# Spot-spraying field robot for maize

## Who needs it and why
Growers and advisers who walk young maize want fewer chemicals on the field. The robot drives along a lane between two rows, finds weeds, insects and leaf fungus, sprays only those spots, and reports their positions to a base station.

## Field
- Plants stand 300 to 370 mm to either side of the lane's middle and are up to 250 mm tall.
- Soil is level but lumpy. Expect dust, dew and the robot's own spray, not steady rain.

## Targets
- At most 650 mm long, 360 mm wide and 700 mm high.
- At most 15 kg with a full tank, so that one person can lift it.
- At least 40 mm of ground clearance.
- At least 0.4 m/s while working; turns round within a circle of 0.8 m.
- Runs 1.2 hours on a charge.
- Carries 1.5 litres of mix, enough for 1,000 weed spots of 100 mm.
- Leaves: fine drops from 80 to 250 mm above the soil, at least 200 l/ha of leaf wall.
- Weeds: coarse drops on plants up to 80 mm tall, over a strip at least 350 mm wide, at least 150 l/ha of soil.

## Handling
- Takes standard sprayer tips with a 15 mm flange.
- One stop control ends driving and spraying; the computer stays on.
- Batteries are changed without tools.
- Leftover mix is emptied without tipping the robot.
- Status and charge can be read at the robot in sunlight.

## Business
- Two robots a year.
- Middle price range: a working tool for trials, with no money for tooling.

---

## What the lane and the load ask

I budget 10 kg dry, but the groups add up to more: frame, legs and motors 4.0, packs and bays 1.4, electronics 1.2, spray system 1.1, cover 2.6, wheels 0.9, together 11.2 kg. With 1.5 kg of mix that is 12.7 kg, or 12.7 × 9.81 / 4 = 31 N a wheel. There is no suspension, so on lumps the robot can stand on two diagonal wheels. Legs and bearings must therefore bear 62 N, with 0.8 × 62 = 50 N sideways at the ground.

## Choices that set the layout

| Question | Taken | Rejected, and why |
|---|---|---|
| Turning | four fixed driven wheels that skid | steered wheels need extra drives and pivots, and room for a 130 × 60 mm tyre to swing |
| Spray head | on a boom at the front | at the rear, mist would reach the operator's screen and the air intake |
| Frame | bolted slot profile | a welded frame needs a jig, and sensors could not be shifted |
| Energy | two 74 Wh packs | one pack gives 74 × 0.8 / 83 W = 0.7 h |
| Pack position | bays between the wheels | under the cover, every change would mean opening it |

The frame is 405 × 290 mm, its rails 170 to 190 mm above the soil. Wheelbase is 350 mm and track 264 mm. The nose of the spray bracket sweeps the largest circle, 673 mm across.

## Skidding round on 130 mm tyres

In a turn on the spot, the friction at each tyre points through the robot's centre. Its share along the wheel is 175/219, so at friction 0.6 the torque is 0.6 × 31 × 0.8 × 0.065 = 1.0 N m. I allow 0.3 N m for rolling. The 37 mm gearmotor is rated at 1.3 N m, which just covers this. At friction 0.8 the need is 1.6 N m. With the lugs dug in, I estimate 2.5 N m. On two diagonal wheels both double, to 2 × 1.6 = 3.2 N m and 2 × 2.5 = 5 N m. The driver limits the motor to 3.2 A, about 3 N m, and cuts off after 2 s at that limit, so a turn on a lump can stall. The field is lumpy, so before release stronger gearmotors must take the place of these, with well over 5 N m for as long as a turn lasts and still 0.4 m/s in the row. Legs, bearing blocks, hubs and set screws, the room between opposite motors, current limit, fuse and added weight have to be worked out with them. None of this is in the model yet: it still has the 37 mm gearmotors and the parts drawn to suit them.

Without load the motor turns at 70 rpm. At 0.3 N m against a stall torque of 4.3 it keeps 65 rpm, which is π × 0.13 × 65 / 60 = 0.44 m/s.

## Keeping the wheel's load out of the gearbox

The wheel's middle lies 40 mm outside the leg. On the gearbox shaft alone, every turn would bend that shaft and load its small bearings. Instead, a milled block on the leg's outer face holds two sealed bearings, 16 mm apart, and reaches into the rim. The worst load on the outer one is (50 × 65 + 62 × 17.5) / 16 + 62 = 333 N, against a static rating of at least 0.8 kN. The shaft gives torque only.

The motor sits 7 mm above the axle, which leaves 53 mm under the gearbox. The leg's foot is lowest, at 48 mm. Each leg is a 3 mm channel round its motor, and the motor cable climbs inside it.

## Wetting a leaf wall and a lane

A bank of three valves carries three swivelling tips, 320 mm ahead of the robot's middle and ahead of every sensor.

- **Two fine 40° tips**, 304 mm high and 65° from plumb. A plant 300 mm to the side is wetted from 62 to 283 mm; one at 370 mm from the soil to 277 mm.
- **One coarse 90° tip**, plumb and 274 mm high. It covers 548 mm on the soil and 2 × (274 − 80) = 388 mm at weed height.

All three use 0.20 + 0.20 + 0.27 = 0.67 l/min. Their drop sizes at 3 bar still have to be checked in the makers' tables. The pump gives 1.2 l/min at 3 bar, and a bypass regulator returns the surplus, which stirs the tank. The bracket's slots let the head rise by 50 mm.

The row cameras aim at soil about 185 mm ahead of the tips. At 0.44 m/s that leaves 0.42 s to recognise a target and open a valve.

The tank has no hole below its liquid. Suction goes through a dip pipe, then pump, regulator and a three-way cock: spray, shut or drain. All of it stands in a rimmed tray that drains through the deck.

## Dry electronics beside a wet tank

A splash wall divides the cover's inside. Power parts sit on the deck behind it, with computer and control board on a shelf above. A filtered fan blows in at the rear, so air leaves through the front openings and works against mist coming in.

The stop button opens the rail that feeds pump, valves, lamp and drive relay, and also drops the drivers' enable inputs. The computer runs from its own converter, ahead of the button.

The cover tilts back 60° on two hinges and hangs in two tethers. Lifting its front edge takes at most 2.6 × 9.81 / 2 = 13 N if its weight lies halfway; the screen puts it further back. Cover cables cross near the hinge line in slack loops. Motor cables enter the deck through 20 mm holes that pass their plugs, closed by slit grommets.

Each battery bay is 200 mm long. Seen from the side, an uncut lower front corner would lie 0.2 mm from the tyre, so it is cut back by 24 mm, which leaves about 16 mm.

## Making two a year without tooling

| Pieces | Material | Process and what it asks |
|---|---|---|
| Rails, uprights, boom, posts | 6063-T6 slot profile, 20 × 20 | sawn; posts tapped, uprights drilled |
| Deck, legs, plates, brackets, pedestal, latch | 5052-H32, 2, 3 and 5 mm | laser, folded where needed; holes near bends drilled afterwards; legs welded to their plates |
| Bearing blocks | 6061-T6 | milled, both seats in one set-up |
| Hubs | brass C360 | turned, then the hexagon milled |
| Cover skins, hatches, shelf, splash wall | 3 mm acrylic | laser; sides bent hot at 10 mm radius |
| Corner blocks, bays, grilles, clamps, lamp shield, ranger mount | ASA | filament printing, a flat face down |
| Tank tray, display tray | PETG | filament printing |
| Display hood | PA12 | powder printing, for tall 3 mm walls |
| Control board | FR4 | etched, soldered, varnished |

Wheels, gearmotors, bearings, fan, pump, valves, sensors, computer and packs are bought.

## Building and servicing it

Slot nuts go into the long rails before the frame closes. Legs, motors, bearing blocks and wheels follow, then bays, deck with electronics, tray and tank, and the boom with its sensors. The cover is built aside and hinged on; latch, tethers and packs come last. A quarter-turn latch opens it for filling. One captive thumb screw opens each battery bay.

## Check against the brief

| Target | Verdict |
|---|---|
| Size | met: 574 × 324 × 612 mm |
| 15 kg full | met by estimate, 12.7 kg, which leaves 2.3 kg for stronger motors and their legs; 1.2 kg over my dry budget |
| Clearance 40 mm | met: 48 mm under the legs |
| 0.4 m/s | met on level soil: 0.44 m/s |
| Turning circle 0.8 m | met for size: 673 mm; missed on lumps, where a turn needs 3.2 to 5 N m and gets about 3; torque in loose soil and on lumps to be tested with the stronger motors |
| 1.2 h | to be tested: with 80% of a pack used and the pump on a third of the time, 74 × 0.8 / 48 W = 1.2 h, no margin, so a shortfall calls for a larger left pack and bay; the drive pack lasts 1.7 h |
| 1.5 l, 1,000 spots | met: about 1,400 at 1.0 ml each |
| Leaf height and dose | height met: 62 to 277 mm is wetted at every plant distance; dose open: at least 265 l/ha on average, its spread over the height to be tested, with larger tips if any part gets under 200 |
| Weed strip and dose | strip met: 388 mm; dose open: 187 l/ha on average, its spread across the strip to be tested, with a larger tip if any part gets under 150 |
| Standard tips | met: the caps' 15.8 mm recess takes the 15 mm flange |
| Stop control | met by the circuit; to be tested on each robot |
| Battery change, emptying | change met: one thumb screw and one plug a pack, both worked by hand; emptying open: about 0.05 l stays in the tank, below the top of the strainer's windows, and the buyer has yet to say whether rinsing will do |
| Screen in sunlight | to be tested; the hood shades it |
| Dust, dew, spray | to be tested |
| Recognition, reports to the base | to be tested |
| Price | not costed |

These weak spots stay open:

- Legs and motors pass over weeds that were just sprayed, and can carry mix along; how much may reach the crop is a question to the buyer, not yet answered.
- There is no mechanical brake; how far the robot rolls after a stop must be worked out before release, and a brake added if the gears don't hold it.
- One set screw on a flat passes each wheel's torque; its grip must be worked out for the stronger motors.

I don't accept that a hard skid exceeds the motors' rating for seconds, and may trip the driver.

design.py (build123d, millimetres) builds the pieces and their assembly, and ends with product, the parts list, where each made piece names the folder of its shop programs. Its other words: bodies: what moves as one, the first standing still; joins: how the copies of a body hold; joints: a tree, each at 0 in the pose drawn; after: joints that move first; holds_by: the pair that keeps a setting, or hand, or load; stops: copies that meet at the end of a range; followers: pushed along until they touch; rolls: how it runs on the floor; cables: drawn only; order: each copy with the way it comes from, and how far; show: about six seconds of the product at work; along: threaded on before the wire is fixed; slings: cloth or cord fast to two bodies; carries: the load of its use; yearly: how many are made in a year; spec: the ratings, loads, sizes and flows of such a product; drives: what moves each axis; tools: tool points with their payload. Part 1 of 4:

FILE: design.py
"""Spot-spraying field robot: four skid-steered wheels under a slot-profile frame, with a cover that tilts backward.
x points to the robot's right, y forward, z up; the origin is on the ground between the wheels."""
from functools import cache
from math import atan2, cos, degrees, radians, sin, tan

from build123d import *


# ---------------------------------------------------------------- sizes
SIDES = (-1, 1)
M3_CLEAR, M4_CLEAR, M5_CLEAR = 3.4, 4.5, 5.5
INSERT_D, INSERT_HOLE = 4, 6.5  # seat of an M3 heat-set insert
CLINCH_HOLE, STANDOFF_HOLE = 5.4, 4.2  # seats of M4 clinch nuts and M3 clinch standoffs
M3_WASHER, M4_WASHER, WIDE_WASHER = (7, 3.2, 0.5), (9, 4.3, 0.8), (15, 5.3, 2)  # outside, bore, thickness
THICK, THICK_R = 3, 4  # aluminium sheet and its bend radius
THIN, THIN_R = 2, 2
HEAVY, CORNER_R = 5, 3  # aluminium plate; radius at the free corners of all sheet
PANEL, PANEL_R = 3, 10  # acrylic sheet and its hot bend

# Wheels and their drives
TYRE_D, TYRE_W, LUGS, LUG_H = 130, 60, 20, 4
RIM_D, BEAD_D = 64, 58
WHEELBASE, TRACK = 350, 264
AXLE_Z = TYRE_D / 2
GEARBOX_D, GEARBOX_L, CAN_D, CAN_L, CAP_L, LEAD_OUT, CAP_HOLES = 37, 24, 34.5, 27, 7, 21, 22
SHAFT_D, SHAFT_FLAT, SHAFT_END, SHAFT_DROP = 6, 2.5, 18.5, 7  # D-shaft of a 37 mm gearbox, below the motor's axis
BOSS_D, BOSS_L, MOTOR_PCD = 12, 6, 31  # face of a 37 mm gearbox
BEARING_BORES, BEARING_DS, BEARING_W, BEARING_SPAN = (12, 15), (21, 24), 5, 16  # 6801-2RS by the gearbox, 6802-2RS inside the rim
BLOCK_D, BLOCK_FOOT_D, BLOCK_NOSE_D, BLOCK_T, RELIEF_D, RELIEF_H, KEY_HOLE = 38, 30, 28, 9, 18.5, 0.5, 5
HUB_AF, HUB_L, HUB_BORE_L, HUB_START, SET_SCREW_AT = 12, 30, 16, 4, 10.5  # 12 mm wheel hexagon
HUB_D, HUB_WAIST_D, HUB_END_D, HEXAGON_L, SET_SCREW_L = 17, 14.8, 11.8, 6.5, 5
JOURNAL_DS, SEAT_DS, LEAD_IN = [d + 0.01 for d in BEARING_BORES], [d + 0.02 for d in BEARING_DS], 0.3  # m5 and the top of H7
BLOCK_L = HUB_START + BEARING_SPAN + BEARING_W
LEG_X, LEG_W, LEG_FOOT, LEG_FLANGE, LEG_GUSSET = 92, 50, 17, 24, 44
GUSSET_Y = (68, 95)

# Frame of 20 x 20 slot 6 profile
RAIL, RAIL_CORE, RAIL_Z = 20, 4.2, 180
FRAME_BOTTOM, FRAME_TOP = RAIL_Z - RAIL / 2, RAIL_Z + RAIL / 2
CROSS_L, CROSS_YS = 290, (-185, 200)
LONG_L, LONG_X = CROSS_YS[1] - CROSS_YS[0] - RAIL, 76
FRAME_REAR, FRAME_FRONT = CROSS_YS[0] - RAIL / 2, CROSS_YS[1] + RAIL / 2
UPRIGHT_L, UPRIGHT_X, UPRIGHT_Y = 295, 128, FRAME_FRONT + RAIL / 2
BOOM_L, BOOM_Z = 2 * UPRIGHT_X - RAIL, 330
POST_L, POST_X, POST_YS, POST_THREAD = 90, 125, (-140, -5), 14
BRACKET, BRACKET_W, BRACKET_T, BRACKET_HOLE = 20, 17, 3, 12
LEG_BOLT_Y, LEG_BOLT_X, LEG_PLATE_XS = -CROSS_YS[0] - WHEELBASE / 2, 102, (43, 110)
DECK_W, DECK_REAR, DECK_FRONT = 288, FRAME_REAR + 4, FRAME_FRONT - 1
DECK_Z = FRAME_TOP + THIN

# Cover
COVER_W, ROOF_W, COVER_REAR, COVER_FRONT = 300, 172, FRAME_REAR, 185
SKIRT_Z, SHOULDER_Z, ROOF_Z, ROOF_GAP, ROOF_LAP = 191, 342, 428, 4, 3
COVER_Y, SKIN_L = (COVER_REAR + COVER_FRONT) / 2, COVER_FRONT - COVER_REAR - 2 * PANEL
SEAM, BEAD = 1, 2  # sealant between the skins and each end panel, and round the pedestal's foot
SLOPE = degrees(atan2(ROOF_Z - SHOULDER_Z, (COVER_W - ROOF_W) / 2))
CORNER_LEG, CORNER_T, CORNER_L = 22, 16, 18  # printed blocks that tie the skins together
SCREW_ALONG, SCREW_DEEP, SCREW_IN, FOOT_BLOCK_Z = 12, 9.5, 11, 226
BUMPER_X, BUMPER_H, NOTCH_W, NOTCH_Z = 134, 3, 244, 222
VENT_W, VENT_H, VENT_PITCH, VENT_Z = 110, 6, 12, 388
RIB_X, RIB_H, RIB_L = 78, 20, SKIN_L - 2 * CORNER_L - 2  # under the roof
LATCH_W, LATCH_REACH, LATCH_TAIL, LATCH_SLOT, LATCH_PLAY, LATCH_OPEN = 20, 48, 36, (80, 8), 0.5, 90
LATCH_Z, LATCH_BOLT_X, LATCH_PAD, PIVOT_D, PIVOT_HOLE, PIVOT_L, STOP_HEAD = BOOM_Z + RAIL / 2 + HEAVY, 56, 40, 7, 7.1, 5.15, 5.5  # DIN 923 M5 as the pivot, an M3 cap head as the stop
DETENT_R, DETENT_HOLE, DETENT_BALL, DETENT_L, DETENT_STROKE = 14, 2.5, 3, 12, 0.9  # M5 ball plunger
HINGE_X, HINGE_W, HINGE_T, HINGE_PITCH, HINGE_UP, COVER_OPEN = 121, 36, 4.5, 18, 13, 60
HINGE_Y, HINGE_Z = COVER_REAR - HINGE_T, (FRAME_TOP + SKIRT_Z) / 2
FAN, FAN_T, FAN_HOLES, FAN_BORE, FAN_Z, GUARD_T = 120, 25, 105, 116, 280, 1.6  # 120 mm fan
FILTER_T = 3  # between the fan and its guard
TETHER_W, TETHER_T, TETHER_Y, TETHER_FOOT_Y, TETHER_LOOP_Z = 12, 0.8, -144, -134, 383
STOP_HOLE, STOP_Z, STOP_TRAVEL = 22.3, 379, 4  # 22 mm panel button
BAR_W, BAR_H, BAR_FOOT, BAR_Y, BAR_EYE_Z, BAR_PITCH, BAR_BOLT_X = 100, 17, 24, 110, 10, 38, 44

# Display head; u runs up the tilted plate, w stands square on it
PEDESTAL_Y, PEDESTAL_Z, PEDESTAL_W, PEDESTAL_FOOT, PEDESTAL_STEP_Z = -177, 493, 138, 83, 475
PLATE_W, PLATE_L, TILT = 175, 148, 35
PEDESTAL_BOLT_X, PEDESTAL_BOLT_YS = 55, (-156, -106)
HOOD_W, HOOD_U, HOOD_DEEP, HOOD_LEAN, HOOD_T = 171, (8, 133), (40, 56), 6, 3
HOOD_SCREW_X, HOOD_SCREW_W, TRAY_T = 59, 6, 13
DISPLAY_W, DISPLAY_H, DISPLAY_T, DISPLAY_U, DISPLAY_HOLES = 164, 108, 13, 68, (154, 84)  # 7 inch
DISPLAY_PORT, DISPLAY_KEY = 7, 36
DISPLAY_LEAD, STEREO_LEAD = (-30, -112), (-63, BAR_Y + 7)  # where their cables go down through the roof
GLAND_D, GLAND_HOLE, GLAND_AF, GLAND_L, GLAND_SEAL, GLAND_SEAL_SQUEEZED = 20, 20.4, 24, 14, (23.5, 20, 1.5), 1.2  # M20 x 1.5 cable gland
GLAND_H, GLAND_INSERT_D, GLAND_INSERT_L, DISPLAY_LEAD_D = 20, 12, 10, 3.5

# Battery bays under the long rails
BAY_L, BAY_H, BAY_Y, BAY_IN, BAY_OUT = 200, 70, 20, 20, 28
BAY_WALL, BAY_TOP, BAY_BOSS, BAY_BOLT_Y, BAY_LEAD_Y = 2.4, 4, 10, 60, 81
BAY_CORNER, BAY_RIB, BAY_RIB_YS, BAY_MOUTH = 24, 4, (46, 25), (2, 6)  # corner cut back from the front tyre; ribs of floor and roof, and their lead-in
TONGUE_W, TONGUE_ZS, HATCH_PLAY, HATCH_SINK = 10, (1, 23), 0.3, 6
HATCH_SCREW_AT, HATCH_FRONT = (BAY_BOSS - BAY_L) / 2, BAY_L / 2 - BAY_WALL - HATCH_PLAY
PACK_L, PACK_W, PACK_H, PACK_PLAY = 139, 42, 44, 0.5  # 4S 5 Ah at its largest
PAD_L, PAD_W, PAD_T, PAD_SQUEEZED = 70, 20, 5, 3.5
SOCKET_BODY, SOCKET_HOLES, SOCKET_T, SOCKET_BACK, XT60 = (11, 19), 25, 2.5, 12, (8.2, 15.6, 14)  # XT60 panel socket and plug
PACK_Z = FRAME_BOTTOM - BAY_H + BAY_BOSS + PACK_H / 2
GRILLE_T, GRILLE_REAR, GRILLE_RIM, RIB_W, RIB_PITCH, RIB_WAVE = 3, -6, 3, 6, 14, (24, 2.5)  # a rib's bows, long and high

# Ranger on the rear rail
RANGER_AT, RANGER_TURN, RANGER_SIZE, RANGER_CASE, RANGER_BOLT_X = (26, -20), 45, (26, 12, 9), (34, 12), -20

# Electronics
SHELF_W, SHELF_Z, SHELF_SLOT, SHELF_MID = 270, DECK_Z + POST_L, (22, 112), -78
WALL_W, WALL_TOP, WALL_CORNER, WALL_BOLT_ZS = 280, 372, 30, (208, 266)
WALL_Y = POST_YS[1] + RAIL / 2
WALL_SLOTS = (((-86, 326), 80, 13), ((107, 303), 38, 16))  # middle, length and height; the plugs pass one by one
BOARD_W, BOARD_H, BOARD_T, BOARD_X, BOARD_HOLES, SPACER = 104, 92, 1.6, -68, (95, 83), 8
FRONT_ROW, REAR_ROW, PLUG_H, NANO_USB = 33, -39, 9, (50, 0, 8)
PLUGS = {**{name: (x, FRONT_ROW) for name, x in (("fine", -36), ("coarse", -25), ("right fine", -14), ("lamp", -3), ("pump", 9), ("relay", 21), ("imu", 34.5))},
         **{name: (x, REAR_ROW) for name, x in (("stop", -36), ("fan", -24), ("ranger", -11.5), ("supply", 5), ("rear", 20.5), ("front", 34.5))}, "float": (-12, 3)}
COMPUTER_X, COMPUTER_SIZE, COMPUTER_HOLES = 72, (100, 80), (86, 44)
RADIO, RADIO_Y, ANTENNA, ANTENNA_Z = (30, 22, 3), 27, (42, 12, 1), 355  # M.2 2230 Wi-Fi card under the carrier, and its antenna above the tank
USB_PORTS, USB_SHELL, USB_PLUG = ((26, 5.5), (43, 5.5), (43, 14)), (12, 4.5, 9), (16, 8, 28)  # a single and a stacked USB-A socket at either end; a plug's shell and body
DRIVER_YS, DRIVER_HOLES, DRIVER_TERMINAL, STANDOFF_H = (-122, -58), (44, 36), (19, 17), 8
CONVERTER_AT, CONVERTER_EARS, CONVERTER_HS = (76, -135), 54, (30, 22)
FUSES_AT, FUSES_EARS, RELAY_AT, RELAY_TAB, SWITCH_AT = (-104, -50), 74, (104, -70), 20, (-122, -106)
HOLDER_AT, HOLDER_SIZE, HOLDER_TAB = (102, -33), (24, 14, 20), 14
IMU_Y, IMU_HOLES, EAR_T = -18, 22, 2
GROMMET_HOLE, PLUG_HOLE = 10, 20  # the second passes a USB or six-way plug, and takes a slit grommet
REAR_GROMMET, FRONT_GROMMET, PACK_GROMMET, RANGER_GROMMET = (34, -158), (42, -22), (34, BAY_Y - BAY_LEAD_Y), (0, -157)
TIE_H, LEG_TIE_Z, ROOF_TIE_Y, LOOP_TIE_Z = 6, 125, -10, 262
LOOPS = {"display": (-88, 120, 213), "stereo camera": (-98, 130, 208), "stop button": (76, -120, 203), "fan": (86, -130, 198.5)}  # x on the cover, x on a rear post, lowest z

# Spray system
TANK_W, TANK_L, TANK_H, TANK_Y, TANK_R, TANK_EDGE_R, TANK_WALL = 170, 90, 115, 60, 12, 4, 1.5
TRAY_W, TRAY_YS, TRAY_H, TRAY_FLOOR, TRAY_WALL, TRAY_BOSS = 226, (9, 178), 16, 2.6, 2, 12
CRADLE_T, CRADLE_H, STRAP_W, STRAP_Y, STRAP_BOLT_X = 3, 6, 20, 35, 101
TANK_Z = DECK_Z + CRADLE_H
NECK_AT, NECK_D, NECK_H, FLOAT_AT, PIPE_ATS, BUNG_HOLE, BUNG_H = (-14, 16), 50, 16, (-60, 16), ((30, 26), (60, 26)), 20, 3  # the pipes: suction, return
PIPE_D, PIPE_L, ELBOW, ELBOW_H = 6, 105, 9, 8
STRAINER_D, STRAINER_H, STRAINER_SOCKET = 16, 15, 5
DRAIN_HOLE, DRAIN_BORE, DRAIN_FLOOR, DRAIN_ATS, DRAIN_END_Z = 36, 32, 1, ((26, 40), (38, 112)), 125  # the drain hose hangs through the second
HOSE_D, HOSE_BORE, HOSE_R, BARB_L, BARB_D, PASSAGE = 6, 4, 16, 12, 4.6, 2.6  # 6 x 4 hose
LINK_L, HOSE_GAP = 23, 2  # a short straight hose; every hose stops HOSE_GAP short of its barb's root
LINK_SPAN = LINK_L + 2 * HOSE_GAP
COCK_D, COCK_H, COCK_PORTS, COCK_PLUG_D, COCK_LEVER, COCK_DRAIN, COCK_EAR, COCK_FOOT_T = 22, 36, (25, 15), 10, (6, 22, 10), 180, (18, 13), 4  # heights of the inlet and of both outlets
PUMP_X, PUMP_Y, PUMP_HEAD, PUMP_MOTOR, PUMP_PORT, PUMP_FEET_XS, PUMP_FEET_Y, PUMP_FOOT_H = -24, 141, (40, 44), (36, 62), (9, 20), (-32, 30), 24, 5
REGULATOR, REGULATOR_EAR = 20, (25, 9)
RISER_X, RISER_Y, RISER_Z = -84, 199, 320  # the pressure hose climbs slantwise, which leaves slack for raising the head

# Spray head
SPRAY_Y, SPRAY_Z, SPRAY_RAISE = UPRIGHT_Y + RAIL / 2, 346, 50  # the bracket's knee at its lowest, and the length of its slots
SPRAY_L, SPRAY_BRIDGE, SPRAY_NOSE_W, SPRAY_BOLT_X, SPRAY_LEG_W = 104, 40, 88, 63, 22
VALVE_OUT, VALVE_PITCH, VALVE_W, VALVE_BODY, COIL_D, COIL_L = 90, 28, 80, 22, 20, 28
VALVE_SEAT, VALVE_GALLERY, VALVE_LIFT, PLUNGER_D, PLUNGER_L = 2.5, 6, 2, 7, 28
VALVE_XS, VALVE_HOLES = [k * VALVE_PITCH for k in (-1, 0, 1)], [(s * VALVE_PITCH / 2, 4) for s in SIDES]
R14_D, R14_PITCH, STUB_L, STUB_THREAD = 13.16, 1.337, 14, 10  # R1/4 pipe thread
SWIVEL_DROP, SWIVEL_D, SWIVEL_W, SPINDLE_D, SPOUT_L = 14, 15, 12, 8, 22  # the pivot under the stub's end
NOZZLE_AIM, NOZZLE_IN, NOZZLE_OUT, NOZZLE_SWING = 65, -10, 107.5, 46  # degrees from plumb: the outer two as set and at their ends, and the middle one to either side
SPOUT_D, SPOUT_PITCH, SPOUT_BORE, CAP_AF, CAP_THREAD, CAP_LIP = 17.46, 1.588, 10, 20.6, 8, 2  # 11/16-16 nozzle body and cap for standard sprayer tips
TIP_FLANGE_D, TIP_FLANGE, TIP_D, TIP_FLATS, TIP_LS, GASKET, GASKET_SQUEEZED = 15, 2, 12.3, 8, (10, 22), (13, 9, 2), 1.6  # standard sprayer tip: plain, air-induction

# Front sensors
SCANNER, SCANNER_Y, SCANNER_HOLES, SCANNER_BRACKET_W, SCANNER_BOLT_X = 56, 247, 43, 60, 20
LAMP_W, LAMP_Z, LAMP_L, LAMP_OUT, LAMP_TILT, LAMP_BOLT_X, LAMP_EAR = 100, 290, 72, 43, 35, 20, 40
LAMP_Y = UPRIGHT_Y + RAIL / 2 + THICK
SHIELD_W, SHIELD_H, SHIELD_T, SHIELD_WALL, SHIELD_HOLE = 54, 20, 3, 2, 20
CAMERA_Z, CAMERA_TILT, CAMERA, CAMERA_L, CAMERA_HOLES = 285, 45, 36, 20, 24
CLAMP_T, CLAMP_REACH, CLAMP_PLATE, CAMERA_IN = 5, 22, 6, 23

# ---------------------------------------------------------------- places
X, Y, Z = Vector(1, 0, 0), Vector(0, 1, 0), Vector(0, 0, 1)
UP = (Align.CENTER, Align.CENTER, Align.MIN)
DOWN = (Align.CENTER, Align.CENTER, Align.MAX)
CUT = Mode.SUBTRACT
FLIP = Rot(180, 0, 0)


def at(origin, z=Z, x=None):
    """A place with its z axis along z and its x axis along x."""
    return Location(Plane(origin=origin, x_dir=x or (Y if abs(z.X) > 0.9 else X), z_dir=z))


def grid(width, height):
    return [(i * width / 2, j * height / 2) for i in SIDES for j in SIDES]


def moved(places, *steps):
    """Each place moved by each step, in its own axes."""
    return [place * step for place in places for step in steps]


def sunk(places, depth):
    return moved(places, Pos(0, 0, -depth))


def spot(place, x=0, y=0, z=0):
    return (place * Pos(x, y, z)).position


def axis_of(place, way=Z):
    return spot(place, *way) - place.position


AT = {}  # the places of each piece's copies

# Frame. A screw into a slot has its x axis along that slot.
AT["Long rail"] = [at((s * LONG_X, FRAME_REAR + RAIL, RAIL_Z), Y) for s in SIDES]
AT["Cross rail"] = [at((-CROSS_L / 2, y, RAIL_Z), X) for y in CROSS_YS]
AT["Upright"] = [Pos(s * UPRIGHT_X, UPRIGHT_Y, FRAME_BOTTOM) for s in SIDES]
AT["Boom"] = [at((-BOOM_L / 2, UPRIGHT_Y, BOOM_Z), X)]
AT["Post"] = [Pos(s * POST_X, y, DECK_Z) for y in POST_YS for s in SIDES]
AT["Frame bracket"] = [at((s * (LONG_X - RAIL / 2), y - e * RAIL / 2, RAIL_Z), Z * s * e, X * -s) for e, y in zip(SIDES, CROSS_YS) for s in SIDES]
AT["Mast bracket"] = [at((s * UPRIGHT_X, FRAME_FRONT, DECK_Z), -X, -Y) for s in SIDES] + [at((s * BOOM_L / 2, UPRIGHT_Y, BOOM_Z - RAIL / 2), Y * -s, X * -s) for s in SIDES]
BRACKET_SCREWS = at((BRACKET_HOLE, BRACKET_T, 0), Y, X), at((BRACKET_T, BRACKET_HOLE, 0), X, Y)
AT["Frame screw"] = moved(AT["Frame bracket"], *BRACKET_SCREWS)
AT["Mast foot screw"] = moved(AT["Mast bracket"][:2], at((RAIL / 2, BRACKET_T, 0), Y, Z))  # at the near end of the oblong hole
AT["Mast screw"] = moved(AT["Mast bracket"][:2], BRACKET_SCREWS[1]) + moved(AT["Mast bracket"][2:], *BRACKET_SCREWS)
AT["Upright bolt"] = [at((s * UPRIGHT_X, FRAME_FRONT + RAIL, RAIL_Z), Y, X) for s in SIDES]
AT["Deck"] = [Pos(0, 0, FRAME_TOP)]
AT["Deck washer"] = [at((s * x, y, DECK_Z), Z, along) for x, y, along in ((100, CROSS_YS[0], X), (LONG_X, -95, Y), (LONG_X, -20, Y), (100, CROSS_YS[1], X)) for s in SIDES]
AT["Deck screw"] = sunk(AT["Deck washer"], -1)
AT["Post screw"] = moved(sunk(AT["Post"], THIN), FLIP)
AT["Bumper"] = [Pos(s * BUMPER_X, COVER_FRONT - PANEL / 2, DECK_Z) * FLIP for s in SIDES]

# Wheel stations: origin on the axle at the leg's outer face, z outward, y up
CORNERS = {"rear left": (-1, -1), "rear right": (1, -1), "front right": (1, 1), "front left": (-1, 1)}
STATIONS = [at((s * LEG_X, e * WHEELBASE / 2, AXLE_Z), X * s, Y * s) for s, e in CORNERS.values()]
MOTOR_HOLES = [(MOTOR_PCD / 2 * cos(radians(a)), SHAFT_DROP + MOTOR_PCD / 2 * sin(radians(a))) for a in range(0, 360, 60)]
WHEEL_MID = TRACK / 2 - LEG_X
DISC_IN, DISC_T = HUB_START + HUB_L - WHEEL_MID, 4
AT["Leg"] = AT["Bearing block"] = STATIONS
AT["Leg plate"] = [at((0, e * WHEELBASE / 2, FRAME_BOTTOM - HEAVY / 2), Z * s, X * s) for s, e in CORNERS.values()]
LEG_BOLTS = [(LONG_X, CROSS_YS[0], X)] + [(LEG_BOLT_X, y, X) for y in CROSS_YS] + [(LONG_X, y, Y) for y in (LEG_BOLT_Y - WHEELBASE / 2, WHEELBASE / 2 - LEG_BOLT_Y, WHEELBASE / 2 + LEG_BOLT_Y)]
AT["Leg screw"] = [at((s * x, y, FRAME_BOTTOM - HEAVY), -Z, along) for s in SIDES for x, y, along in LEG_BOLTS]
AXLES = moved(STATIONS, Rot(0, 0, 180))  # the shaft's flat lies down, over the key hole, which also drains the block
AT["Gearmotor"] = AT["Encoder cap"] = sunk(STATIONS, THICK)
AT["Motor shaft"] = sunk(AXLES, THICK)
CAP_SPOTS = [(0, SHAFT_DROP + s * CAP_HOLES / 2) for s in SIDES]
AT["Encoder screw"] = moved(AT["Encoder cap"], *[Pos(x, y, 1 - GEARBOX_L - CAN_L - CAP_L) * FLIP for x, y in CAP_SPOTS])
AT["Motor screw"] = moved(STATIONS, *[Pos(x, y, BLOCK_T) for x, y in MOTOR_HOLES[:4]])
AT["Bearing outer ring"] = AT["Bearing inner ring"] = AT["Hub"] = sunk(AXLES, -HUB_START)
AT["Wheel bearing outer ring"] = AT["Wheel bearing inner ring"] = sunk(AT["Hub"], -BEARING_SPAN)
AT["Set screw"] = moved(AT["Hub"], at((0, SHAFT_FLAT + SET_SCREW_L, SET_SCREW_AT), Y))
AT["Tyre"] = AT["Tyre foam"] = AT["Rim"] = sunk(STATIONS, -WHEEL_MID)
AT["Wheel washer"] = sunk(AT["Rim"], -DISC_IN - DISC_T)
AT["Wheel screw"] = sunk(AT["Wheel washer"], -M4_WASHER[2])

# Battery bays. Hatch and grille lie the same way round on both sides.
AT["Left battery box"], AT["Battery box"] = ([Pos(s * LONG_X, BAY_Y, FRAME_BOTTOM)] for s in SIDES)
AT["Box washer"] = moved(AT["Left battery box"] + AT["Battery box"], *[at((0, e * BAY_BOLT_Y, -BAY_TOP), -Z, Y) for e in SIDES])
AT["Box screw"] = sunk(AT["Box washer"], -1)
PACK_X = LONG_X - BAY_IN + BAY_WALL + PACK_W / 2
AT["Battery"] = [Pos(s * PACK_X, BAY_Y, PACK_Z) for s in SIDES]
AT["Pack pad"] = moved(AT["Battery"], at((0, 0, PACK_H / 2), Z, Y))
BAY_MOUTHS = [at((s * (LONG_X + BAY_OUT), BAY_Y, FRAME_BOTTOM - BAY_H / 2), X * s, Y) for s in SIDES]
AT["Hatch"], AT["Grille"] = ([at((s * (LONG_X + BAY_OUT + out + t / 2) - t / 2, BAY_Y, FRAME_BOTTOM - BAY_H / 2), X, Y) for s in SIDES] for out, t in ((0, PANEL), (PANEL, GRILLE_T)))
AT["Battery pad"] = moved(BAY_MOUTHS, *[Pos(-25, s * (PAD_W + 1) / 2, 0) * FLIP for s in SIDES])
AT["Pack socket"] = AT["Pack plug"] = [at((s * (PACK_X - PACK_W / 2), BAY_Y - BAY_LEAD_Y, PACK_Z), X * s, Y) for s in SIDES]
AT["Socket screw"] = moved(AT["Pack socket"], *[Pos(0, s * SOCKET_HOLES / 2, SOCKET_T) for s in SIDES])
AT["Socket nut"] = moved(sunk(AT["Socket screw"], SOCKET_T + BAY_WALL), FLIP)
AT["Box insert"] = moved(BAY_MOUTHS, Pos(HATCH_SCREW_AT, 0, -HATCH_SINK))
AT["Hatch screw"] = sunk(AT["Box insert"], -HATCH_SINK - PANEL)

# Power parts on the deck, boards on the shelf
AT["Motor driver"] = [Pos(0, y, FRAME_TOP + STANDOFF_H) * Rot(0, 0, turn) for y, turn in zip(DRIVER_YS, (0, 180))]
AT["Inertial unit"] = [Pos(0, IMU_Y, FRAME_TOP + STANDOFF_H)]
MODULE_HOLES = moved(AT["Motor driver"], *[Pos(p) for p in grid(*DRIVER_HOLES)]) + moved(AT["Inertial unit"], *[Pos(s * IMU_HOLES / 2, 0) for s in SIDES])
AT["Clinch standoff"] = sunk(MODULE_HOLES, STANDOFF_H)
AT["Module screw"] = sunk(MODULE_HOLES, -BOARD_T)
AT["12 V converter"], AT["5 V converter"] = ([Pos(s * CONVERTER_AT[0], CONVERTER_AT[1], DECK_Z)] for s in SIDES)
AT["Fuse block"], AT["Stop relay"], AT["Main switch"] = ([Pos(*p, DECK_Z)] for p in (FUSES_AT, RELAY_AT, SWITCH_AT))
AT["Fuse"] = moved(AT["Fuse block"], *[Pos(-5, y, 26) for y in (2, -11, -24)])
AT["Fuse holder"] = [Pos(*HOLDER_AT, DECK_Z)]
AT["Sense fuse"] = sunk(AT["Fuse holder"], -HOLDER_SIZE[2])
AT["Switch nut"] = moved(sunk(AT["Main switch"], THIN), FLIP)
AT["Ear screw"] = (moved(AT["12 V converter"] + AT["5 V converter"], *[Pos(s * CONVERTER_EARS / 2, 0, EAR_T) for s in SIDES])
                   + moved(AT["Fuse block"], *[Pos(0, s * FUSES_EARS / 2, EAR_T) for s in SIDES]) + moved(AT["Stop relay"], Pos(0, RELAY_TAB, EAR_T))
                   + moved(AT["Fuse holder"], Pos(0, HOLDER_TAB, EAR_T)))
AT["Grommet"] = [Pos(s * PACK_GROMMET[0], PACK_GROMMET[1], DECK_Z) for s in SIDES]
AT["Slit grommet"] = [Pos(s * x, y, DECK_Z) for x, y in (REAR_GROMMET, FRONT_GROMMET) for s in SIDES] + [Pos(*RANGER_GROMMET, DECK_Z)]
AT["Shelf"] = [Pos(0, 0, SHELF_Z)]
AT["Shelf washer"] = sunk(AT["Post"], -POST_L - PANEL)
AT["Shelf screw"] = sunk(AT["Shelf washer"], -WIDE_WASHER[2])
AT["Control board"], AT["Computer"] = ([Pos(x, SHELF_MID, SHELF_Z + PANEL + SPACER)] for x in (BOARD_X, COMPUTER_X))
BOARD_FEET = moved(AT["Control board"], *[Pos(p) for p in grid(*BOARD_HOLES)]) + moved(AT["Computer"], *[Pos(p) for p in grid(*COMPUTER_HOLES)])
AT["Board spacer"] = sunk(BOARD_FEET, SPACER)
AT["Spacer nut"] = moved(sunk(BOARD_FEET, SPACER + PANEL), FLIP)
AT["Board screw"] = sunk(BOARD_FEET, -BOARD_T)
USB_SOCKETS = [at((x, e * COMPUTER_SIZE[1] / 2, z), Y * e) for e in SIDES for x, z in USB_PORTS]
AT["USB plug"] = moved(AT["Computer"], *USB_SOCKETS)
AT["Splash wall"] = [at((0, WALL_Y + PANEL, 0), -Y, X)]
AT["Wall washer"] = [at((s * POST_X, WALL_Y + PANEL, z), Y, Z) for s in SIDES for z in WALL_BOLT_ZS]
AT["Wall screw"] = sunk(AT["Wall washer"], -WIDE_WASHER[2])
AT["Antenna"] = [at((COMPUTER_X, WALL_Y, ANTENNA_Z), -Y, X)]

# Spray system: tank, strainer, dip pipe, pump, regulator with its return to the tank, and the cock, which leads to the spray head or the drain hose
AT["Tank cradle"], AT["Tank"], AT["Tank strap"] = [Pos(0, TANK_Y, DECK_Z)], [Pos(0, TANK_Y, TANK_Z)], [Pos(0, STRAP_Y, TANK_Z)]
AT["Drain grommet"] = [Pos(*p, DECK_Z + DRAIN_FLOOR) for p in DRAIN_ATS]
AT["Tank pad"] = moved(AT["Tank strap"], Pos(0, 0, TANK_H + PAD_SQUEEZED) * FLIP)
AT["Tank cap"] = moved(AT["Tank"], Pos(*NECK_AT, TANK_H + NECK_H))
AT["Float switch"] = AT["Float bung"] = moved(AT["Tank"], Pos(*FLOAT_AT, TANK_H))
AT["Pipe bung"] = moved(AT["Tank"], *[Pos(*p, TANK_H) for p in PIPE_ATS])
AT["Dip pipe"] = sunk(AT["Pipe bung"], -BUNG_H)
AT["Strainer"] = sunk(AT["Dip pipe"][:1], PIPE_L - STRAINER_SOCKET)
AT["Strap screw"] = moved(AT["Tank strap"], *[Pos(s * STRAP_BOLT_X, 0, THIN) for s in SIDES])
AT["Pump"] = [Pos(PUMP_X, PUMP_Y, TANK_Z + PUMP_FOOT_H)]
AT["Pump foot"] = [Pos(PUMP_X + x, PUMP_Y + s * PUMP_FEET_Y, TANK_Z) for x in PUMP_FEET_XS for s in SIDES]
AT["Pump screw"] = sunk(AT["Pump foot"], -PUMP_FOOT_H - EAR_T)
PUMP_IN, PUMP_OUT = (spot(AT["Pump"][0], PUMP_HEAD[0] / 2, s * PUMP_PORT[0], PUMP_PORT[1]) for s in SIDES)
REGULATOR_AT = PUMP_OUT + X * (LINK_SPAN + REGULATOR / 2)
AT["Regulator"] = [Pos(REGULATOR_AT)]
AT["Regulator screw"] = [Pos(REGULATOR_AT.X + REGULATOR_EAR[0], REGULATOR_AT.Y + s * REGULATOR_EAR[1], TANK_Z + EAR_T) for s in SIDES]
AT["Cock"] = AT["Cock plug"] = [Pos(REGULATOR_AT.X + REGULATOR / 2 + LINK_SPAN + COCK_D / 2, REGULATOR_AT.Y, TANK_Z)]
AT["Cock screw"] = moved(AT["Cock"], *[Pos(COCK_EAR[0], s * COCK_EAR[1], COCK_FOOT_T) for s in SIDES])
TRAY_SCREWS = AT["Strap screw"] + AT["Pump screw"] + AT["Regulator screw"] + AT["Cock screw"]
AT["Deck nut"] = [at((p.position.X, p.position.Y, FRAME_TOP), -Z) for p in AT["Ear screw"] + TRAY_SCREWS]

# Spray head: a bank of three valves, each with a swivel and a tip. The outer two wet the rows, the middle one the lane between them.
AT["Spray bracket"] = [Pos(0, SPRAY_Y, SPRAY_Z)]
AT["Spray bracket washer"] = [at((s * SPRAY_BOLT_X, SPRAY_Y + THICK, BOOM_Z), Y, X) for s in SIDES]
AT["Spray bracket screw"] = sunk(AT["Spray bracket washer"], -WIDE_WASHER[2])
AT["Valve"] = moved(AT["Spray bracket"], Pos(0, VALVE_OUT))
VALVE_SEATS = [at((x, -VALVE_SEAT, VALVE_BODY / 2), -Y) for x in VALVE_XS]
AT["Valve plunger"] = moved(AT["Valve"], *VALVE_SEATS)
AT["Valve screw"] = moved(AT["Valve"], *[Pos(*p, -THICK) * FLIP for p in VALVE_HOLES])
AT["Nozzle body"] = moved(AT["Valve"], *[Pos(x, 0, -STUB_L - SWIVEL_DROP) for x in VALVE_XS])
AT["Nozzle swivel"] = [place * Rot(0, -k * NOZZLE_AIM, 0) for k, place in enumerate(AT["Nozzle body"], -1)]
TIP_SEATS = sunk(AT["Nozzle swivel"], SPOUT_L)
AT["Nozzle gasket"], AT["Fine nozzle"], AT["Coarse nozzle"] = TIP_SEATS, TIP_SEATS[::2], TIP_SEATS[1:2]
AT["Nozzle cap"] = sunk(AT["Nozzle swivel"], SPOUT_L - CAP_THREAD)

# Hoses
SUCTION, RETURN = (spot(p, 0, ELBOW / 2 + HOSE_GAP, ELBOW_H) for p in AT["Dip pipe"])
TO_DRAIN, TO_HEAD = (spot(AT["Cock"][0], 0, s * (COCK_D / 2 + HOSE_GAP), COCK_PORTS[1]) for s in SIDES)
BYPASS, HEAD_IN = REGULATOR_AT - Y * (REGULATOR / 2 + HOSE_GAP), spot(AT["Valve"][0], -VALVE_W / 2 - HOSE_GAP, -VALVE_GALLERY, VALVE_BODY / 2)
BEND_AT = BARB_L + HOSE_R - HOSE_GAP  # from a hose's end to its first corner
HOSES = {
    "Suction hose": [SUCTION, Vector(SUCTION.X, PUMP_IN.Y, SUCTION.Z), Vector(SUCTION.X, PUMP_IN.Y, PUMP_IN.Z), PUMP_IN + X * HOSE_GAP],
    "Pressure hose": [TO_HEAD, Vector(TO_HEAD.X, RISER_Y, TO_HEAD.Z), Vector(RISER_X, RISER_Y, RISER_Z), Vector(RISER_X, RISER_Y, HEAD_IN.Z), Vector(RISER_X, HEAD_IN.Y, HEAD_IN.Z), HEAD_IN],
    "Return hose": [BYPASS, BYPASS - Y * BEND_AT, RETURN + Y * (BEND_AT + 2), RETURN],
    "Drain hose": [TO_DRAIN, TO_DRAIN - Y * BEND_AT, *[Vector(DRAIN_ATS[1][0], TO_DRAIN.Y - BEND_AT, z) for z in (TO_DRAIN.Z, DRAIN_END_Z)]],
}
AT.update({name: [Pos(way[0])] for name, way in HOSES.items()})
LINKS = ("Regulator hose", "Cock hose")
AT["Regulator hose"], AT["Cock hose"] = ([at(root + X * HOSE_GAP, X)] for root in (PUMP_OUT, REGULATOR_AT + X * REGULATOR / 2))
LONG_ENDS = [at(way[a], (way[b] - way[a]).normalized()) for way in HOSES.values() for a, b in ((0, 1), (-1, -2))][:-1]  # the drain hose ends free
AT["Hose clip"] = sunk(LONG_ENDS + moved([p for name in LINKS for p in AT[name]], Pos(0, 0, 0), Pos(0, 0, LINK_L) * FLIP), -2)

# Sensors on the frame, all behind the spray
AT["Scanner bracket"] = [Pos(0, SCANNER_Y, DECK_Z)]
AT["Scanner"] = moved(AT["Scanner bracket"], FLIP)  # hangs under its bracket, so that it scans below the tops of the crop and above the tyres
AT["Scanner bracket screw"] = [Pos(s * SCANNER_BOLT_X, CROSS_YS[1], DECK_Z + THICK) for s in SIDES]
AT["Scanner screw"] = moved(AT["Scanner bracket"], *[Pos(p) * Pos(0, 0, THICK) for p in grid(SCANNER_HOLES, SCANNER_HOLES)])
AT["Lamp bracket"] = [Pos(0, LAMP_Y, LAMP_Z)]
AT["Lamp bracket screw"] = [at((s * LAMP_BOLT_X, LAMP_Y, BOOM_Z), Y, X) for s in SIDES]
AT["Lamp shield"] = AT["UV lamp"] = moved(AT["Lamp bracket"], Rot(LAMP_TILT, 0, 0) * Pos(0, LAMP_OUT, -THICK) * FLIP)  # the lamp's heat goes into bracket and boom
AT["Lamp screw"] = moved(AT["UV lamp"], *[Pos(s * LAMP_EAR, 0, EAR_T) for s in SIDES])
AT["Shield screw"] = moved(AT["Lamp shield"], *[Pos(s * LAMP_EAR, s * SHIELD_HOLE, SHIELD_T) for s in SIDES])
AT["Lamp nut"] = moved(sunk(AT["Lamp screw"], EAR_T + THICK) + sunk(AT["Shield screw"], SHIELD_T + THICK), FLIP)
AT["Camera clamp"] = [at((s * BOOM_L / 2, UPRIGHT_Y, CAMERA_Z), X * -s, Y.rotate(Axis.X, -CAMERA_TILT)) for s in SIDES]
AT["Clamp screw"] = [at((s * (BOOM_L / 2 - CLAMP_T), UPRIGHT_Y, CAMERA_Z), X * -s, Z) for s in SIDES]
AT["Row camera"] = moved(AT["Camera clamp"], at((CLAMP_REACH, 0, CAMERA_IN), X, Y))
AT["Camera screw"] = moved(AT["Row camera"], *[Pos(s * CAMERA_HOLES / 2, 0, -CLAMP_PLATE) * FLIP for s in SIDES])
AT["Ranger mount"] = [Pos(0, FRAME_REAR, RAIL_Z)]
RANGER_FACE = Pos(*RANGER_AT, 0) * Rot(0, 0, RANGER_TURN) * Rot(90, 0, 0)
AT["Ranger"] = moved(AT["Ranger mount"], RANGER_FACE)
AT["Ranger screw"] = [at((RANGER_BOLT_X, FRAME_REAR - CLAMP_T, RAIL_Z), -Y, X)]

# Cover. A corner block has its z axis along the cover, and its y axis halves the corner.
AT["Rear panel"], AT["Front panel"] = [at((0, COVER_REAR + PANEL, 0), -Y, X)], [at((0, COVER_FRONT - PANEL, 0), Y, -X)]
AT["Side panel"] = [Pos(s * COVER_W / 2, COVER_Y, SKIRT_Z) * Rot(0, 0, 90 - 90 * s) for s in SIDES]
AT["Roof"] = [Pos(0, COVER_Y, ROOF_Z - PANEL)]
AT["Roof rib"] = [at((s * RIB_X - PANEL / 2, COVER_Y, ROOF_Z - PANEL), X, Y) for s in SIDES]
AT["Roof seal"] = AT["Side panel"]
AT["End seal"] = sunk(AT["Rear panel"] + AT["Front panel"], SEAM)
AT["Latch"] = [Pos(0, UPRIGHT_Y, LATCH_Z)]
AT["Latch base"] = sunk(AT["Latch"], HEAVY)
AT["Latch screw"] = sunk(AT["Latch"], -PIVOT_L)
AT["Latch base screw"] = moved(AT["Latch"], *[Pos(s * LATCH_BOLT_X, 0) for s in SIDES])
AT["Latch stop"] = moved(AT["Latch"], Pos((LATCH_W + STOP_HEAD) / 2, (LATCH_W + STOP_HEAD) / 2))
AT["Detent"] = AT["Detent ball"] = moved(AT["Latch"], Pos(0, -DETENT_R))
DETENT_SEATS = [Rot(0, 0, -turn) * Pos(0, -DETENT_R, HEAVY) for turn in (0, LATCH_OPEN)]
ROOF_TURN, SHOULDER_TURN = SLOPE, 90 - SLOPE


def corner_places(x, z, inward):
    """Four blocks at x, z and its mirror images; inward is their y axis, in degrees below level."""
    return [at((s * x, COVER_Y + e * SKIN_L / 2, z), Y * -e, Vector(-s * cos(radians(inward)), 0, -sin(radians(inward))).cross(Y * -e)) for e in SIDES for s in SIDES]


def corner_faces(turn):
    """The two faces of a corner block that bear on the skins, at their screws, z outward."""
    return [Rot(0, 0, s * turn / 2) * at((s * SCREW_ALONG, 0, SCREW_IN), -Y, X) for s in SIDES]


def corner_inserts(turn):
    return corner_faces(turn) + [face * Pos(0, -SCREW_IN, -SCREW_DEEP) * Rot(90, 0, 0) for face in corner_faces(turn)]


FOOT_INSERTS = [at((0, 0, SCREW_IN), -Y, X), at((0, SCREW_DEEP, 0), -Z, X)]
AT["Roof block"] = corner_places(ROOF_W / 2 - PANEL * tan(radians(ROOF_TURN / 2)), ROOF_Z - PANEL, 90 - ROOF_TURN / 2)
AT["Shoulder block"] = corner_places(COVER_W / 2 - PANEL, SHOULDER_Z - PANEL * tan(radians(SHOULDER_TURN / 2)), SHOULDER_TURN / 2)
AT["Foot block"] = corner_places(COVER_W / 2 - PANEL, FOOT_BLOCK_Z, 0)
BLOCK_INSERTS = {"Roof block": corner_inserts(ROOF_TURN), "Shoulder block": corner_inserts(SHOULDER_TURN), "Foot block": FOOT_INSERTS}
AT["Cover insert"] = [p for block, inserts in BLOCK_INSERTS.items() for p in moved(AT[block], *inserts)]
AT["Cover washer"] = sunk(AT["Cover insert"], -PANEL)
AT["Cover screw"] = sunk(AT["Cover washer"], -M3_WASHER[2])
AT["Hinge frame leaf"] = AT["Hinge cover leaf"] = [Pos(s * HINGE_X, HINGE_Y, HINGE_Z) for s in SIDES]
AT["Hinge foot screw"] = moved(AT["Hinge frame leaf"], *[at((s * HINGE_PITCH / 2, 0, RAIL_Z - HINGE_Z), -Y, X) for s in SIDES])
AT["Hinge screw"] = moved(AT["Hinge cover leaf"], *[at((s * HINGE_PITCH / 2, 0, HINGE_UP), -Y, X) for s in SIDES])
AT["Hinge washer"] = moved(sunk(AT["Hinge screw"], HINGE_T + PANEL), FLIP)
AT["Hinge nut"] = sunk(AT["Hinge washer"], -M4_WASHER[2])
AT["Fan frame"] = AT["Fan rotor"] = AT["Fan light ring"] = [at((0, COVER_REAR + PANEL, FAN_Z), Y, X)]
AT["Filter frame"] = AT["Filter mat"] = sunk(AT["Fan frame"], -FAN_T)
AT["Fan guard"] = sunk(AT["Filter frame"], -FILTER_T)
AT["Fan washer"] = moved(AT["Fan frame"], *[Pos(*p, -PANEL) * FLIP for p in grid(FAN_HOLES, FAN_HOLES)])
AT["Fan screw"] = sunk(AT["Fan washer"], -M4_WASHER[2])
AT["Fan nut"] = moved(AT["Fan guard"], *[Pos(x, y, GUARD_T + (TETHER_T if y < 0 else 0)) for x, y in grid(FAN_HOLES, FAN_HOLES)])
AT["Tether"] = [Pos(s * FAN_HOLES / 2, 0, 0) for s in SIDES]
AT["Tether screw"] = moved(AT["Tether"], Pos(0, TETHER_FOOT_Y, SHELF_Z + PANEL + TETHER_T))
AT["Tether nut"] = moved(sunk(AT["Tether screw"], PANEL + TETHER_T), FLIP)
AT["Stop collar"] = AT["Stop mushroom"] = [at((0, COVER_REAR, STOP_Z), -Y, X)]
AT["Stop contact block"] = [at((0, COVER_REAR + PANEL, STOP_Z), Y, X)]
AT["Camera bar"] = [Pos(0, BAR_Y, ROOF_Z)]
AT["Stereo camera"] = [at((0, BAR_Y + THIN, ROOF_Z + BAR_EYE_Z), Y, X)]
AT["Stereo screw"] = [at((s * BAR_PITCH / 2, BAR_Y, ROOF_Z + BAR_EYE_Z), -Y) for s in SIDES]
AT["Bar screw"] = [Pos(s * BAR_BOLT_X, BAR_Y + BAR_FOOT - 8, ROOF_Z + THIN) for s in SIDES]
AT["Bar nut"] = moved(sunk(AT["Bar screw"], THIN + PANEL), FLIP)
AT["Cover grommet"] = [Pos(*STEREO_LEAD, ROOF_Z)]
AT["Gland seal"] = [Pos(*DISPLAY_LEAD, ROOF_Z + THICK)]
AT["Gland"] = sunk(AT["Gland seal"], -GLAND_SEAL_SQUEEZED)
AT["Gland insert"] = sunk(AT["Gland"], 1 + GLAND_INSERT_L - GLAND_H)
AT["Gland nut"] = moved(sunk(AT["Gland seal"], THICK + PANEL), FLIP)

# Display head
AT["Pedestal"] = AT["Pedestal seal"] = [Pos(0, PEDESTAL_Y, ROOF_Z)]
PLATE = Pos(0, PEDESTAL_Y, PEDESTAL_Z) * Rot(TILT, 0, 0)
AT["Pedestal nut"] = [Pos(s * PEDESTAL_BOLT_X, y, ROOF_Z + THICK) for s in SIDES for y in PEDESTAL_BOLT_YS]
AT["Pedestal washer"] = moved(sunk(AT["Pedestal nut"], THICK + PANEL), FLIP)
AT["Pedestal screw"] = sunk(AT["Pedestal washer"], -M4_WASHER[2])
AT["Display tray"] = AT["Hood"] = [PLATE]
AT["Display"] = AT["Display glass"] = [PLATE * Pos(0, DISPLAY_U, TRAY_T)]
AT["Display plug"] = moved(AT["Display"], at((-DISPLAY_W / 2, DISPLAY_PORT, DISPLAY_T / 2), -X, Y))
AT["Display screw"] = moved(AT["Display"], *[Pos(*p, -TRAY_T - THICK) * FLIP for p in grid(*DISPLAY_HOLES)])

AT["Hood screw"] = [PLATE * Pos(s * HOOD_SCREW_X, u, 0) * Rot(HOOD_LEAN, 0, 0) * at((0, 0, HOOD_SCREW_W), Y * e) for u, e in zip(HOOD_U, SIDES) for s in SIDES]
AT["Tray insert"] = sunk(AT["Hood screw"], HOOD_T)

# Cable ties; the cable runs along their x axis
AT["Frame tie"] = moved(STATIONS, at((0, LEG_TIE_Z - AXLE_Z, -THICK), -Z, Y)) + [at((x, POST_YS[0] - RAIL / 2, LOOP_TIE_Z), -Y, Z) for _, x, _ in LOOPS.values()]
AT["Cover tie"] = [at((x, COVER_REAR + PANEL, LOOP_TIE_Z), Y, Z) for x, _, _ in LOOPS.values()] + [at((STEREO_LEAD[0], ROOF_TIE_Y, ROOF_Z - PANEL), -Z, Y)]

# Slot nuts, by the rail that they slide into
GRIPS = {"Frame screw": BRACKET_T, "Mast screw": BRACKET_T, "Mast foot screw": BRACKET_T + THIN, "Upright bolt": RAIL, "Deck screw": THIN + 1, "Leg screw": HEAVY, "Box screw": BAY_TOP + 1, "Wall screw": PANEL + WIDE_WASHER[2],
         "Spray bracket screw": THICK + WIDE_WASHER[2], "Lamp bracket screw": THICK, "Scanner bracket screw": THICK + THIN, "Clamp screw": CLAMP_T, "Ranger screw": CLAMP_T, "Latch base screw": HEAVY}


def rail_of(nut):
    along = axis_of(nut, X)
    if abs(along.Z) > 0.9:
        return "Upright" if nut.position.Y > CROSS_YS[1] else "Post"
    if abs(along.Y) > 0.9:
        return "Long rail"
    return "Boom" if nut.position.Z > DECK_Z else "Cross rail"


for slot_nut in (p for name, grip in GRIPS.items() for p in sunk(AT[name], grip)):
    AT.setdefault(rail_of(slot_nut) + " nut", []).append(slot_nut)
AT["Hinge slot nut"] = sunk(AT["Hinge foot screw"], HINGE_T)


# ---------------------------------------------------------------- features that many pieces share
def block(x, y, z, mode=Mode.ADD):
    """A box between the given pairs of x, y and z."""
    with Locations((sum(x) / 2, sum(y) / 2, sum(z) / 2)):
        Box(abs(x[1] - x[0]), abs(y[1] - y[0]), abs(z[1] - z[0]), mode=mode)


def rod(start, way, d, length, mode=Mode.ADD):
    with Locations(at(start, way)):
        Cylinder(d / 2, length, align=UP, mode=mode)


def holes(places, d, depth):
    with Locations(*places):
        Cylinder(d / 2, depth, align=DOWN, mode=CUT)


def holes_for(piece, fastener, d, depth=8, lift=0):
    """Holes in the piece wherever that fastener passes through it."""
    holes([AT[piece][0].inverse() * p for p in sunk(AT[fastener], -lift)], d, depth)


def half_section(*points):
    """An outline of (radius, z) to revolve."""
    with BuildSketch(Plane.XZ) as section:
        Polygon(*points, align=None)
    return section.sketch


def folded(plane, points, t, radius):
    """The section of a bent sheet: one face follows the points, and the metal lies to their left."""
    face = [Vector(p) for p in points]
    left = [Z.cross(b - a).normalized() for a, b in zip(face, face[1:])]
    back = [p + (a + b) * (t / (1 + a.dot(b))) for p, a, b in zip(face, left[:1] + left, left + left[-1:])]
    with BuildSketch(plane) as section:
        Polygon(*face, *back[::-1], align=None)
        for p, q, a, b in zip(face[1:], back[1:], left, left[1:]):
            outer, inner = (p, q) if a.cross(b).Z > 0 else (q, p)
            fillet(section.vertices().sort_by_distance(outer)[0], radius + t)
            fillet(section.vertices().sort_by_distance(inner)[0], radius)
    return section.sketch


def hexagon(af, z=0):
    with BuildSketch(Plane.XY.offset(z)) as section:
        RegularPolygon(af / 2, 6, major_radius=False)
    return section.sketch


def round_corners(sheet, t, *half_widths):
    """Rounds the free corners of a bent sheet at those distances from its middle."""
    fillet(sheet.edges().filter_by(lambda e: abs(e.length - t) < 0.01 and round(abs(e.center().X), 2) in half_widths), CORNER_R)


def barb(start, way):
    rod(start, way, HOSE_BORE, BARB_L - 2.5)
    with Locations(at(Vector(start) + way * BARB_L, way)):
        Cone(BARB_D / 2, HOSE_BORE / 2 - 0.2, 2.5, align=DOWN)


# ---------------------------------------------------------------- frame
def profile_outline():
    """20 x 20 profile with four 6 mm slots."""
    half = [(10, -9), (10, -3.1), (8.2, -3.1), (8.2, -5.5), (6.6, -5.5), (3.9, -2.8)]
    side = [(9.7, -9.7)] + half + [(x, -y) for x, y in half[::-1]]
    return side + [(-y, x) for x, y in side] + [(-x, -y) for x, y in side] + [(y, -x) for x, y in side]


def profile():
    with BuildSketch() as section:
        Polygon(*profile_outline(), align=None)
        Circle(RAIL_CORE / 2, mode=CUT)
    return section.sketch


def make_long_rail():
    with BuildPart() as rail:
        extrude(profile(), LONG_L)
    return rail.part


def make_cross_rail():
    with BuildPart() as rail:
        extrude(profile(), CROSS_L)
    return rail.part


def make_boom():
    with BuildPart() as boom:
        extrude(profile(), BOOM_L)
    return boom.part


def make_upright():
    with BuildPart() as upright:
        extrude(profile(), UPRIGHT_L)
        holes_for("Upright", "Upright bolt", M5_CLEAR, RAIL)
    return upright.part


def make_post():  # tapped M5 at both ends
    with BuildPart() as post:
        extrude(profile(), POST_L)
        holes([Pos(0, 0, POST_L), FLIP], 5, POST_THREAD)
    return post.part


def make_deck():
    with BuildPart() as deck:
        with BuildSketch():
            with Locations((0, (DECK_REAR + DECK_FRONT) / 2)):
                RectangleRounded(DECK_W, DECK_FRONT - DECK_REAR, 4)
        extrude(amount=THIN)
        holes_for("Deck", "Deck screw", M5_CLEAR)
        holes_for("Deck", "Post screw", M5_CLEAR)
        holes_for("Deck", "Mast foot screw", M5_CLEAR)
        holes_for("Deck", "Deck nut", CLINCH_HOLE)
        holes_for("Deck", "Clinch standoff", STANDOFF_HOLE, lift=THIN)
        holes_for("Deck", "Scanner bracket screw", M5_CLEAR)
        holes_for("Deck", "Grommet", GROMMET_HOLE)
        holes_for("Deck", "Slit grommet", PLUG_HOLE)
        holes_for("Deck", "Drain grommet", DRAIN_HOLE)
        holes_for("Deck", "Main switch", 12.3)
    return deck.part


# ---------------------------------------------------------------- legs and hubs
def make_leg():
    """A channel round the motor; its flanges widen to gussets where it is welded under its plate."""
    top, half = FRAME_BOTTOM - HEAVY - AXLE_Z, LEG_W / 2
    with BuildPart() as leg:
        channel = folded(Plane.XZ, [(half, -LEG_GUSSET), (half, 0), (-half, 0), (-half, -LEG_GUSSET)], THICK, THICK_R)
        extrude(channel, top, dir=Y)
        extrude(channel, LEG_FOOT, dir=-Y)
        with BuildSketch(Plane.YZ):
            Polygon((-LEG_FOOT, -LEG_GUSSET), (GUSSET_Y[1], -LEG_GUSSET), (GUSSET_Y[0], -LEG_FLANGE), (-LEG_FOOT, -LEG_FLANGE), align=None)
        extrude(amount=half, both=True, mode=CUT)
        fillet(leg.edges().filter_by(Axis.X).group_by(Axis.Y)[0].group_by(Axis.Z)[0], CORNER_R)
        holes([Pos(p) for p in MOTOR_HOLES[:4]], M3_CLEAR, THICK)
        holes([Pos(0, 0)], BOSS_D + 0.5, THICK)
    return leg.part


def make_leg_plate():
    """Ties a long rail to a cross rail; one plate suits all four corners, turned over on the left."""
    cross = [y - e * WHEELBASE / 2 for y, e in zip(CROSS_YS, SIDES)]
    with BuildPart() as plate:
        with BuildSketch():
            with Locations((LEG_PLATE_XS[0], -LEG_W / 2)):
                RectangleRounded(LEG_PLATE_XS[1] - LEG_PLATE_XS[0], (LEG_W + RAIL) / 2 + cross[1], CORNER_R, align=Align.MIN)
            with Locations(*[(LONG_X, s * LEG_BOLT_Y) for s in SIDES], *[(LEG_BOLT_X, y) for y in cross]):
                Circle(M5_CLEAR / 2, mode=CUT)
        extrude(amount=HEAVY / 2, both=True)
    return plate.part


def block_outline():
    """Two circles and their tangents: one about the motor, one about the axle."""
    big, small = BLOCK_D / 2, BLOCK_FOOT_D / 2
    down = (big - small) / SHAFT_DROP
    out = (1 - down ** 2) ** 0.5
    a, b = (big * out, SHAFT_DROP - big * down), (small * out, -small * down)
    with BuildSketch() as outline:
        with BuildLine():
            ThreePointArc(a, (0, SHAFT_DROP + big), (-a[0], a[1]))
            Line((-a[0], a[1]), (-b[0], b[1]))
            ThreePointArc((-b[0], b[1]), (0, -small), b)
            Line(b, a)
        make_face()
    return outline.sketch


def make_bearing_block():
    """Pilots on the gearbox's boss. Its two bearings take the wheel's load and moment, so the gearbox's shaft gives torque only."""
    with BuildPart() as housing:
        extrude(block_outline(), BLOCK_T)
        Cylinder(BLOCK_NOSE_D / 2, BLOCK_L, align=UP)
        top = [Pos(0, 0, BLOCK_L)]
        holes(top, SEAT_DS[1], BEARING_W)
        holes(top, SEAT_DS[0], BEARING_SPAN + BEARING_W)
        holes(top, RELIEF_D, BEARING_SPAN + BEARING_W + RELIEF_H)
        holes(top, BOSS_D, BLOCK_L)
        holes([Pos(x, y, BLOCK_T) for x, y in MOTOR_HOLES[:4]], M3_CLEAR, BLOCK_T)
        for d in SEAT_DS:
            chamfer(housing.edges().filter_by(GeomType.CIRCLE).filter_by(lambda e: abs(e.radius - d / 2) < 0.01).sort_by(Axis.Z)[-1], LEAD_IN)
        rod((0, 0, HUB_START + SET_SCREW_AT), -Y, KEY_HOLE, BLOCK_NOSE_D, CUT)
    return housing.part


def hub_steps():
    """The turned side of the hub as (diameter, z): journal, waist, journal and collar, each journal with its lead-in."""
    (small, big), collar = JOURNAL_DS, BEARING_SPAN + BEARING_W
    return [(small - 2 * LEAD_IN, 0), (small, LEAD_IN), (small, BEARING_W), (HUB_WAIST_D, BEARING_W), (HUB_WAIST_D, BEARING_SPAN - LEAD_IN), (big, BEARING_SPAN), (big, collar), (HUB_D, collar)]


def make_hub():
    with BuildPart() as hub:
        revolve(half_section((0, 0), *[(d / 2, z) for d, z in hub_steps()], (HUB_D / 2, HUB_L - (HUB_D - HUB_END_D) / 2), (HUB_END_D / 2, HUB_L), (0, HUB_L)), Axis.Z)
        with BuildSketch(Plane.XY.offset(HUB_L)):
            Circle(HUB_D)
            RegularPolygon(HUB_AF / 2, 6, major_radius=False, mode=CUT)
        extrude(amount=-HEXAGON_L, mode=CUT)
        revolve(half_section((0, 0), (SHAFT_D / 2 + LEAD_IN, 0), (SHAFT_D / 2, LEAD_IN), (SHAFT_D / 2, HUB_BORE_L), (2, HUB_BORE_L + 0.6), (2, HUB_L), (0, HUB_L)), Axis.Z, mode=CUT)  # shaft bore, M4
        rod((0, 0, SET_SCREW_AT), Y, 4, HUB_D, CUT)  # M4
    return hub.part


# ---------------------------------------------------------------- cover
def end_outline(inset=0):
    """An end panel; with inset, the room inside the skins, open below."""
    side = COVER_W / 2 - inset
    with BuildSketch() as outline:
        half = [(side, SKIRT_Z - inset), (side, SHOULDER_Z - inset * tan(radians(SHOULDER_TURN / 2))), (ROOF_W / 2 - inset * tan(radians(ROOF_TURN / 2)), ROOF_Z - inset)]
        Polygon(*half, *[(-x, y) for x, y in half[::-1]], align=None)
        fillet(outline.vertices().group_by(Axis.Y)[1], PANEL_R + PANEL - inset)
        fillet(outline.vertices().group_by(Axis.Y)[-1] + outline.vertices().group_by(Axis.Y)[0], 2)
    return outline.sketch


def make_rear_panel():
    with BuildPart() as panel:
        extrude(end_outline(), PANEL)
        holes([Pos(0, FAN_Z, PANEL)], FAN_BORE, PANEL)
        holes_for("Rear panel", "Stop collar", STOP_HOLE)
        holes_for("Rear panel", "Fan screw", M4_CLEAR)
        holes_for("Rear panel", "Hinge screw", M4_CLEAR)
        holes_for("Rear panel", "Cover screw", M3_CLEAR)
    return panel.part


def make_front_panel():  # stands on the bumpers; hose and cables leave by the notch, air by the slots
    with BuildPart() as panel:
        extrude(end_outline(), PANEL)
        with BuildSketch():
            with Locations((0, SKIRT_Z)):
                Rectangle(2 * COVER_W, 2 * (DECK_Z + BUMPER_H - SKIRT_Z))
                RectangleRounded(NOTCH_W, 2 * (NOTCH_Z - SKIRT_Z), 6)
            with Locations((0, VENT_Z)), GridLocations(0, VENT_PITCH, 1, 5):
                SlotOverall(VENT_W, VENT_H)
            with Locations((0, LATCH_Z - LATCH_PLAY + LATCH_SLOT[1] / 2)):
                SlotOverall(*LATCH_SLOT)
        extrude(amount=PANEL, mode=CUT)
        holes_for("Front panel", "Cover screw", M3_CLEAR)
    return panel.part


def side_line():
    """The outer face of side and shoulder, which ends under the roof's edge."""
    knee = Vector(0, SHOULDER_Z - SKIRT_Z)
    crest = Vector((ROOF_W - COVER_W) / 2, ROOF_Z - SKIRT_Z)
    return [Vector(0, 0), knee, crest + (knee - crest).normalized() * ROOF_GAP]


def make_side_panel():
    """Side and shoulder in one sheet, alike at both ends."""
    with BuildPart() as panel:
        extrude(folded(Plane.XZ, side_line(), PANEL, PANEL_R), SKIN_L / 2 - SEAM, both=True)
        holes_for("Side panel", "Cover screw", M3_CLEAR)
    return panel.part


def make_roof_seal():  # fills the groove between the shoulder's edge and the roof
    (_, knee, outer), under = side_line(), ROOF_Z - PANEL - SKIRT_Z
    up = (outer - knee).normalized()
    inner = outer + Z.cross(up) * PANEL
    with BuildPart() as seal:
        with BuildSketch(Plane.XZ):
            Polygon(outer, (outer.X, under), inner + up * ((under - inner.Y) / up.Y), inner, align=None)
        extrude(amount=SKIN_L / 2 - SEAM, both=True)
    return seal.part


def make_end_seal():  # fills the seam between an end panel and roof, shoulders and sides
    with BuildPart() as seal:
        extrude(end_outline() - end_outline(PANEL), SEAM)
    return seal.part


def make_roof():
    """Its edges lap over both shoulders, so that water runs off outside."""
    with BuildPart() as roof:
        with BuildSketch():
            Rectangle(ROOF_W + 2 * ROOF_LAP, SKIN_L - 2 * SEAM)
        extrude(amount=PANEL)
        holes_for("Roof", "Cover grommet", PLUG_HOLE)
        holes_for("Roof", "Gland", GLAND_HOLE)
        holes_for("Roof", "Cover screw", M3_CLEAR)
        holes_for("Roof", "Pedestal screw", M4_CLEAR)
        holes_for("Roof", "Bar screw", M3_CLEAR)
    return roof.part
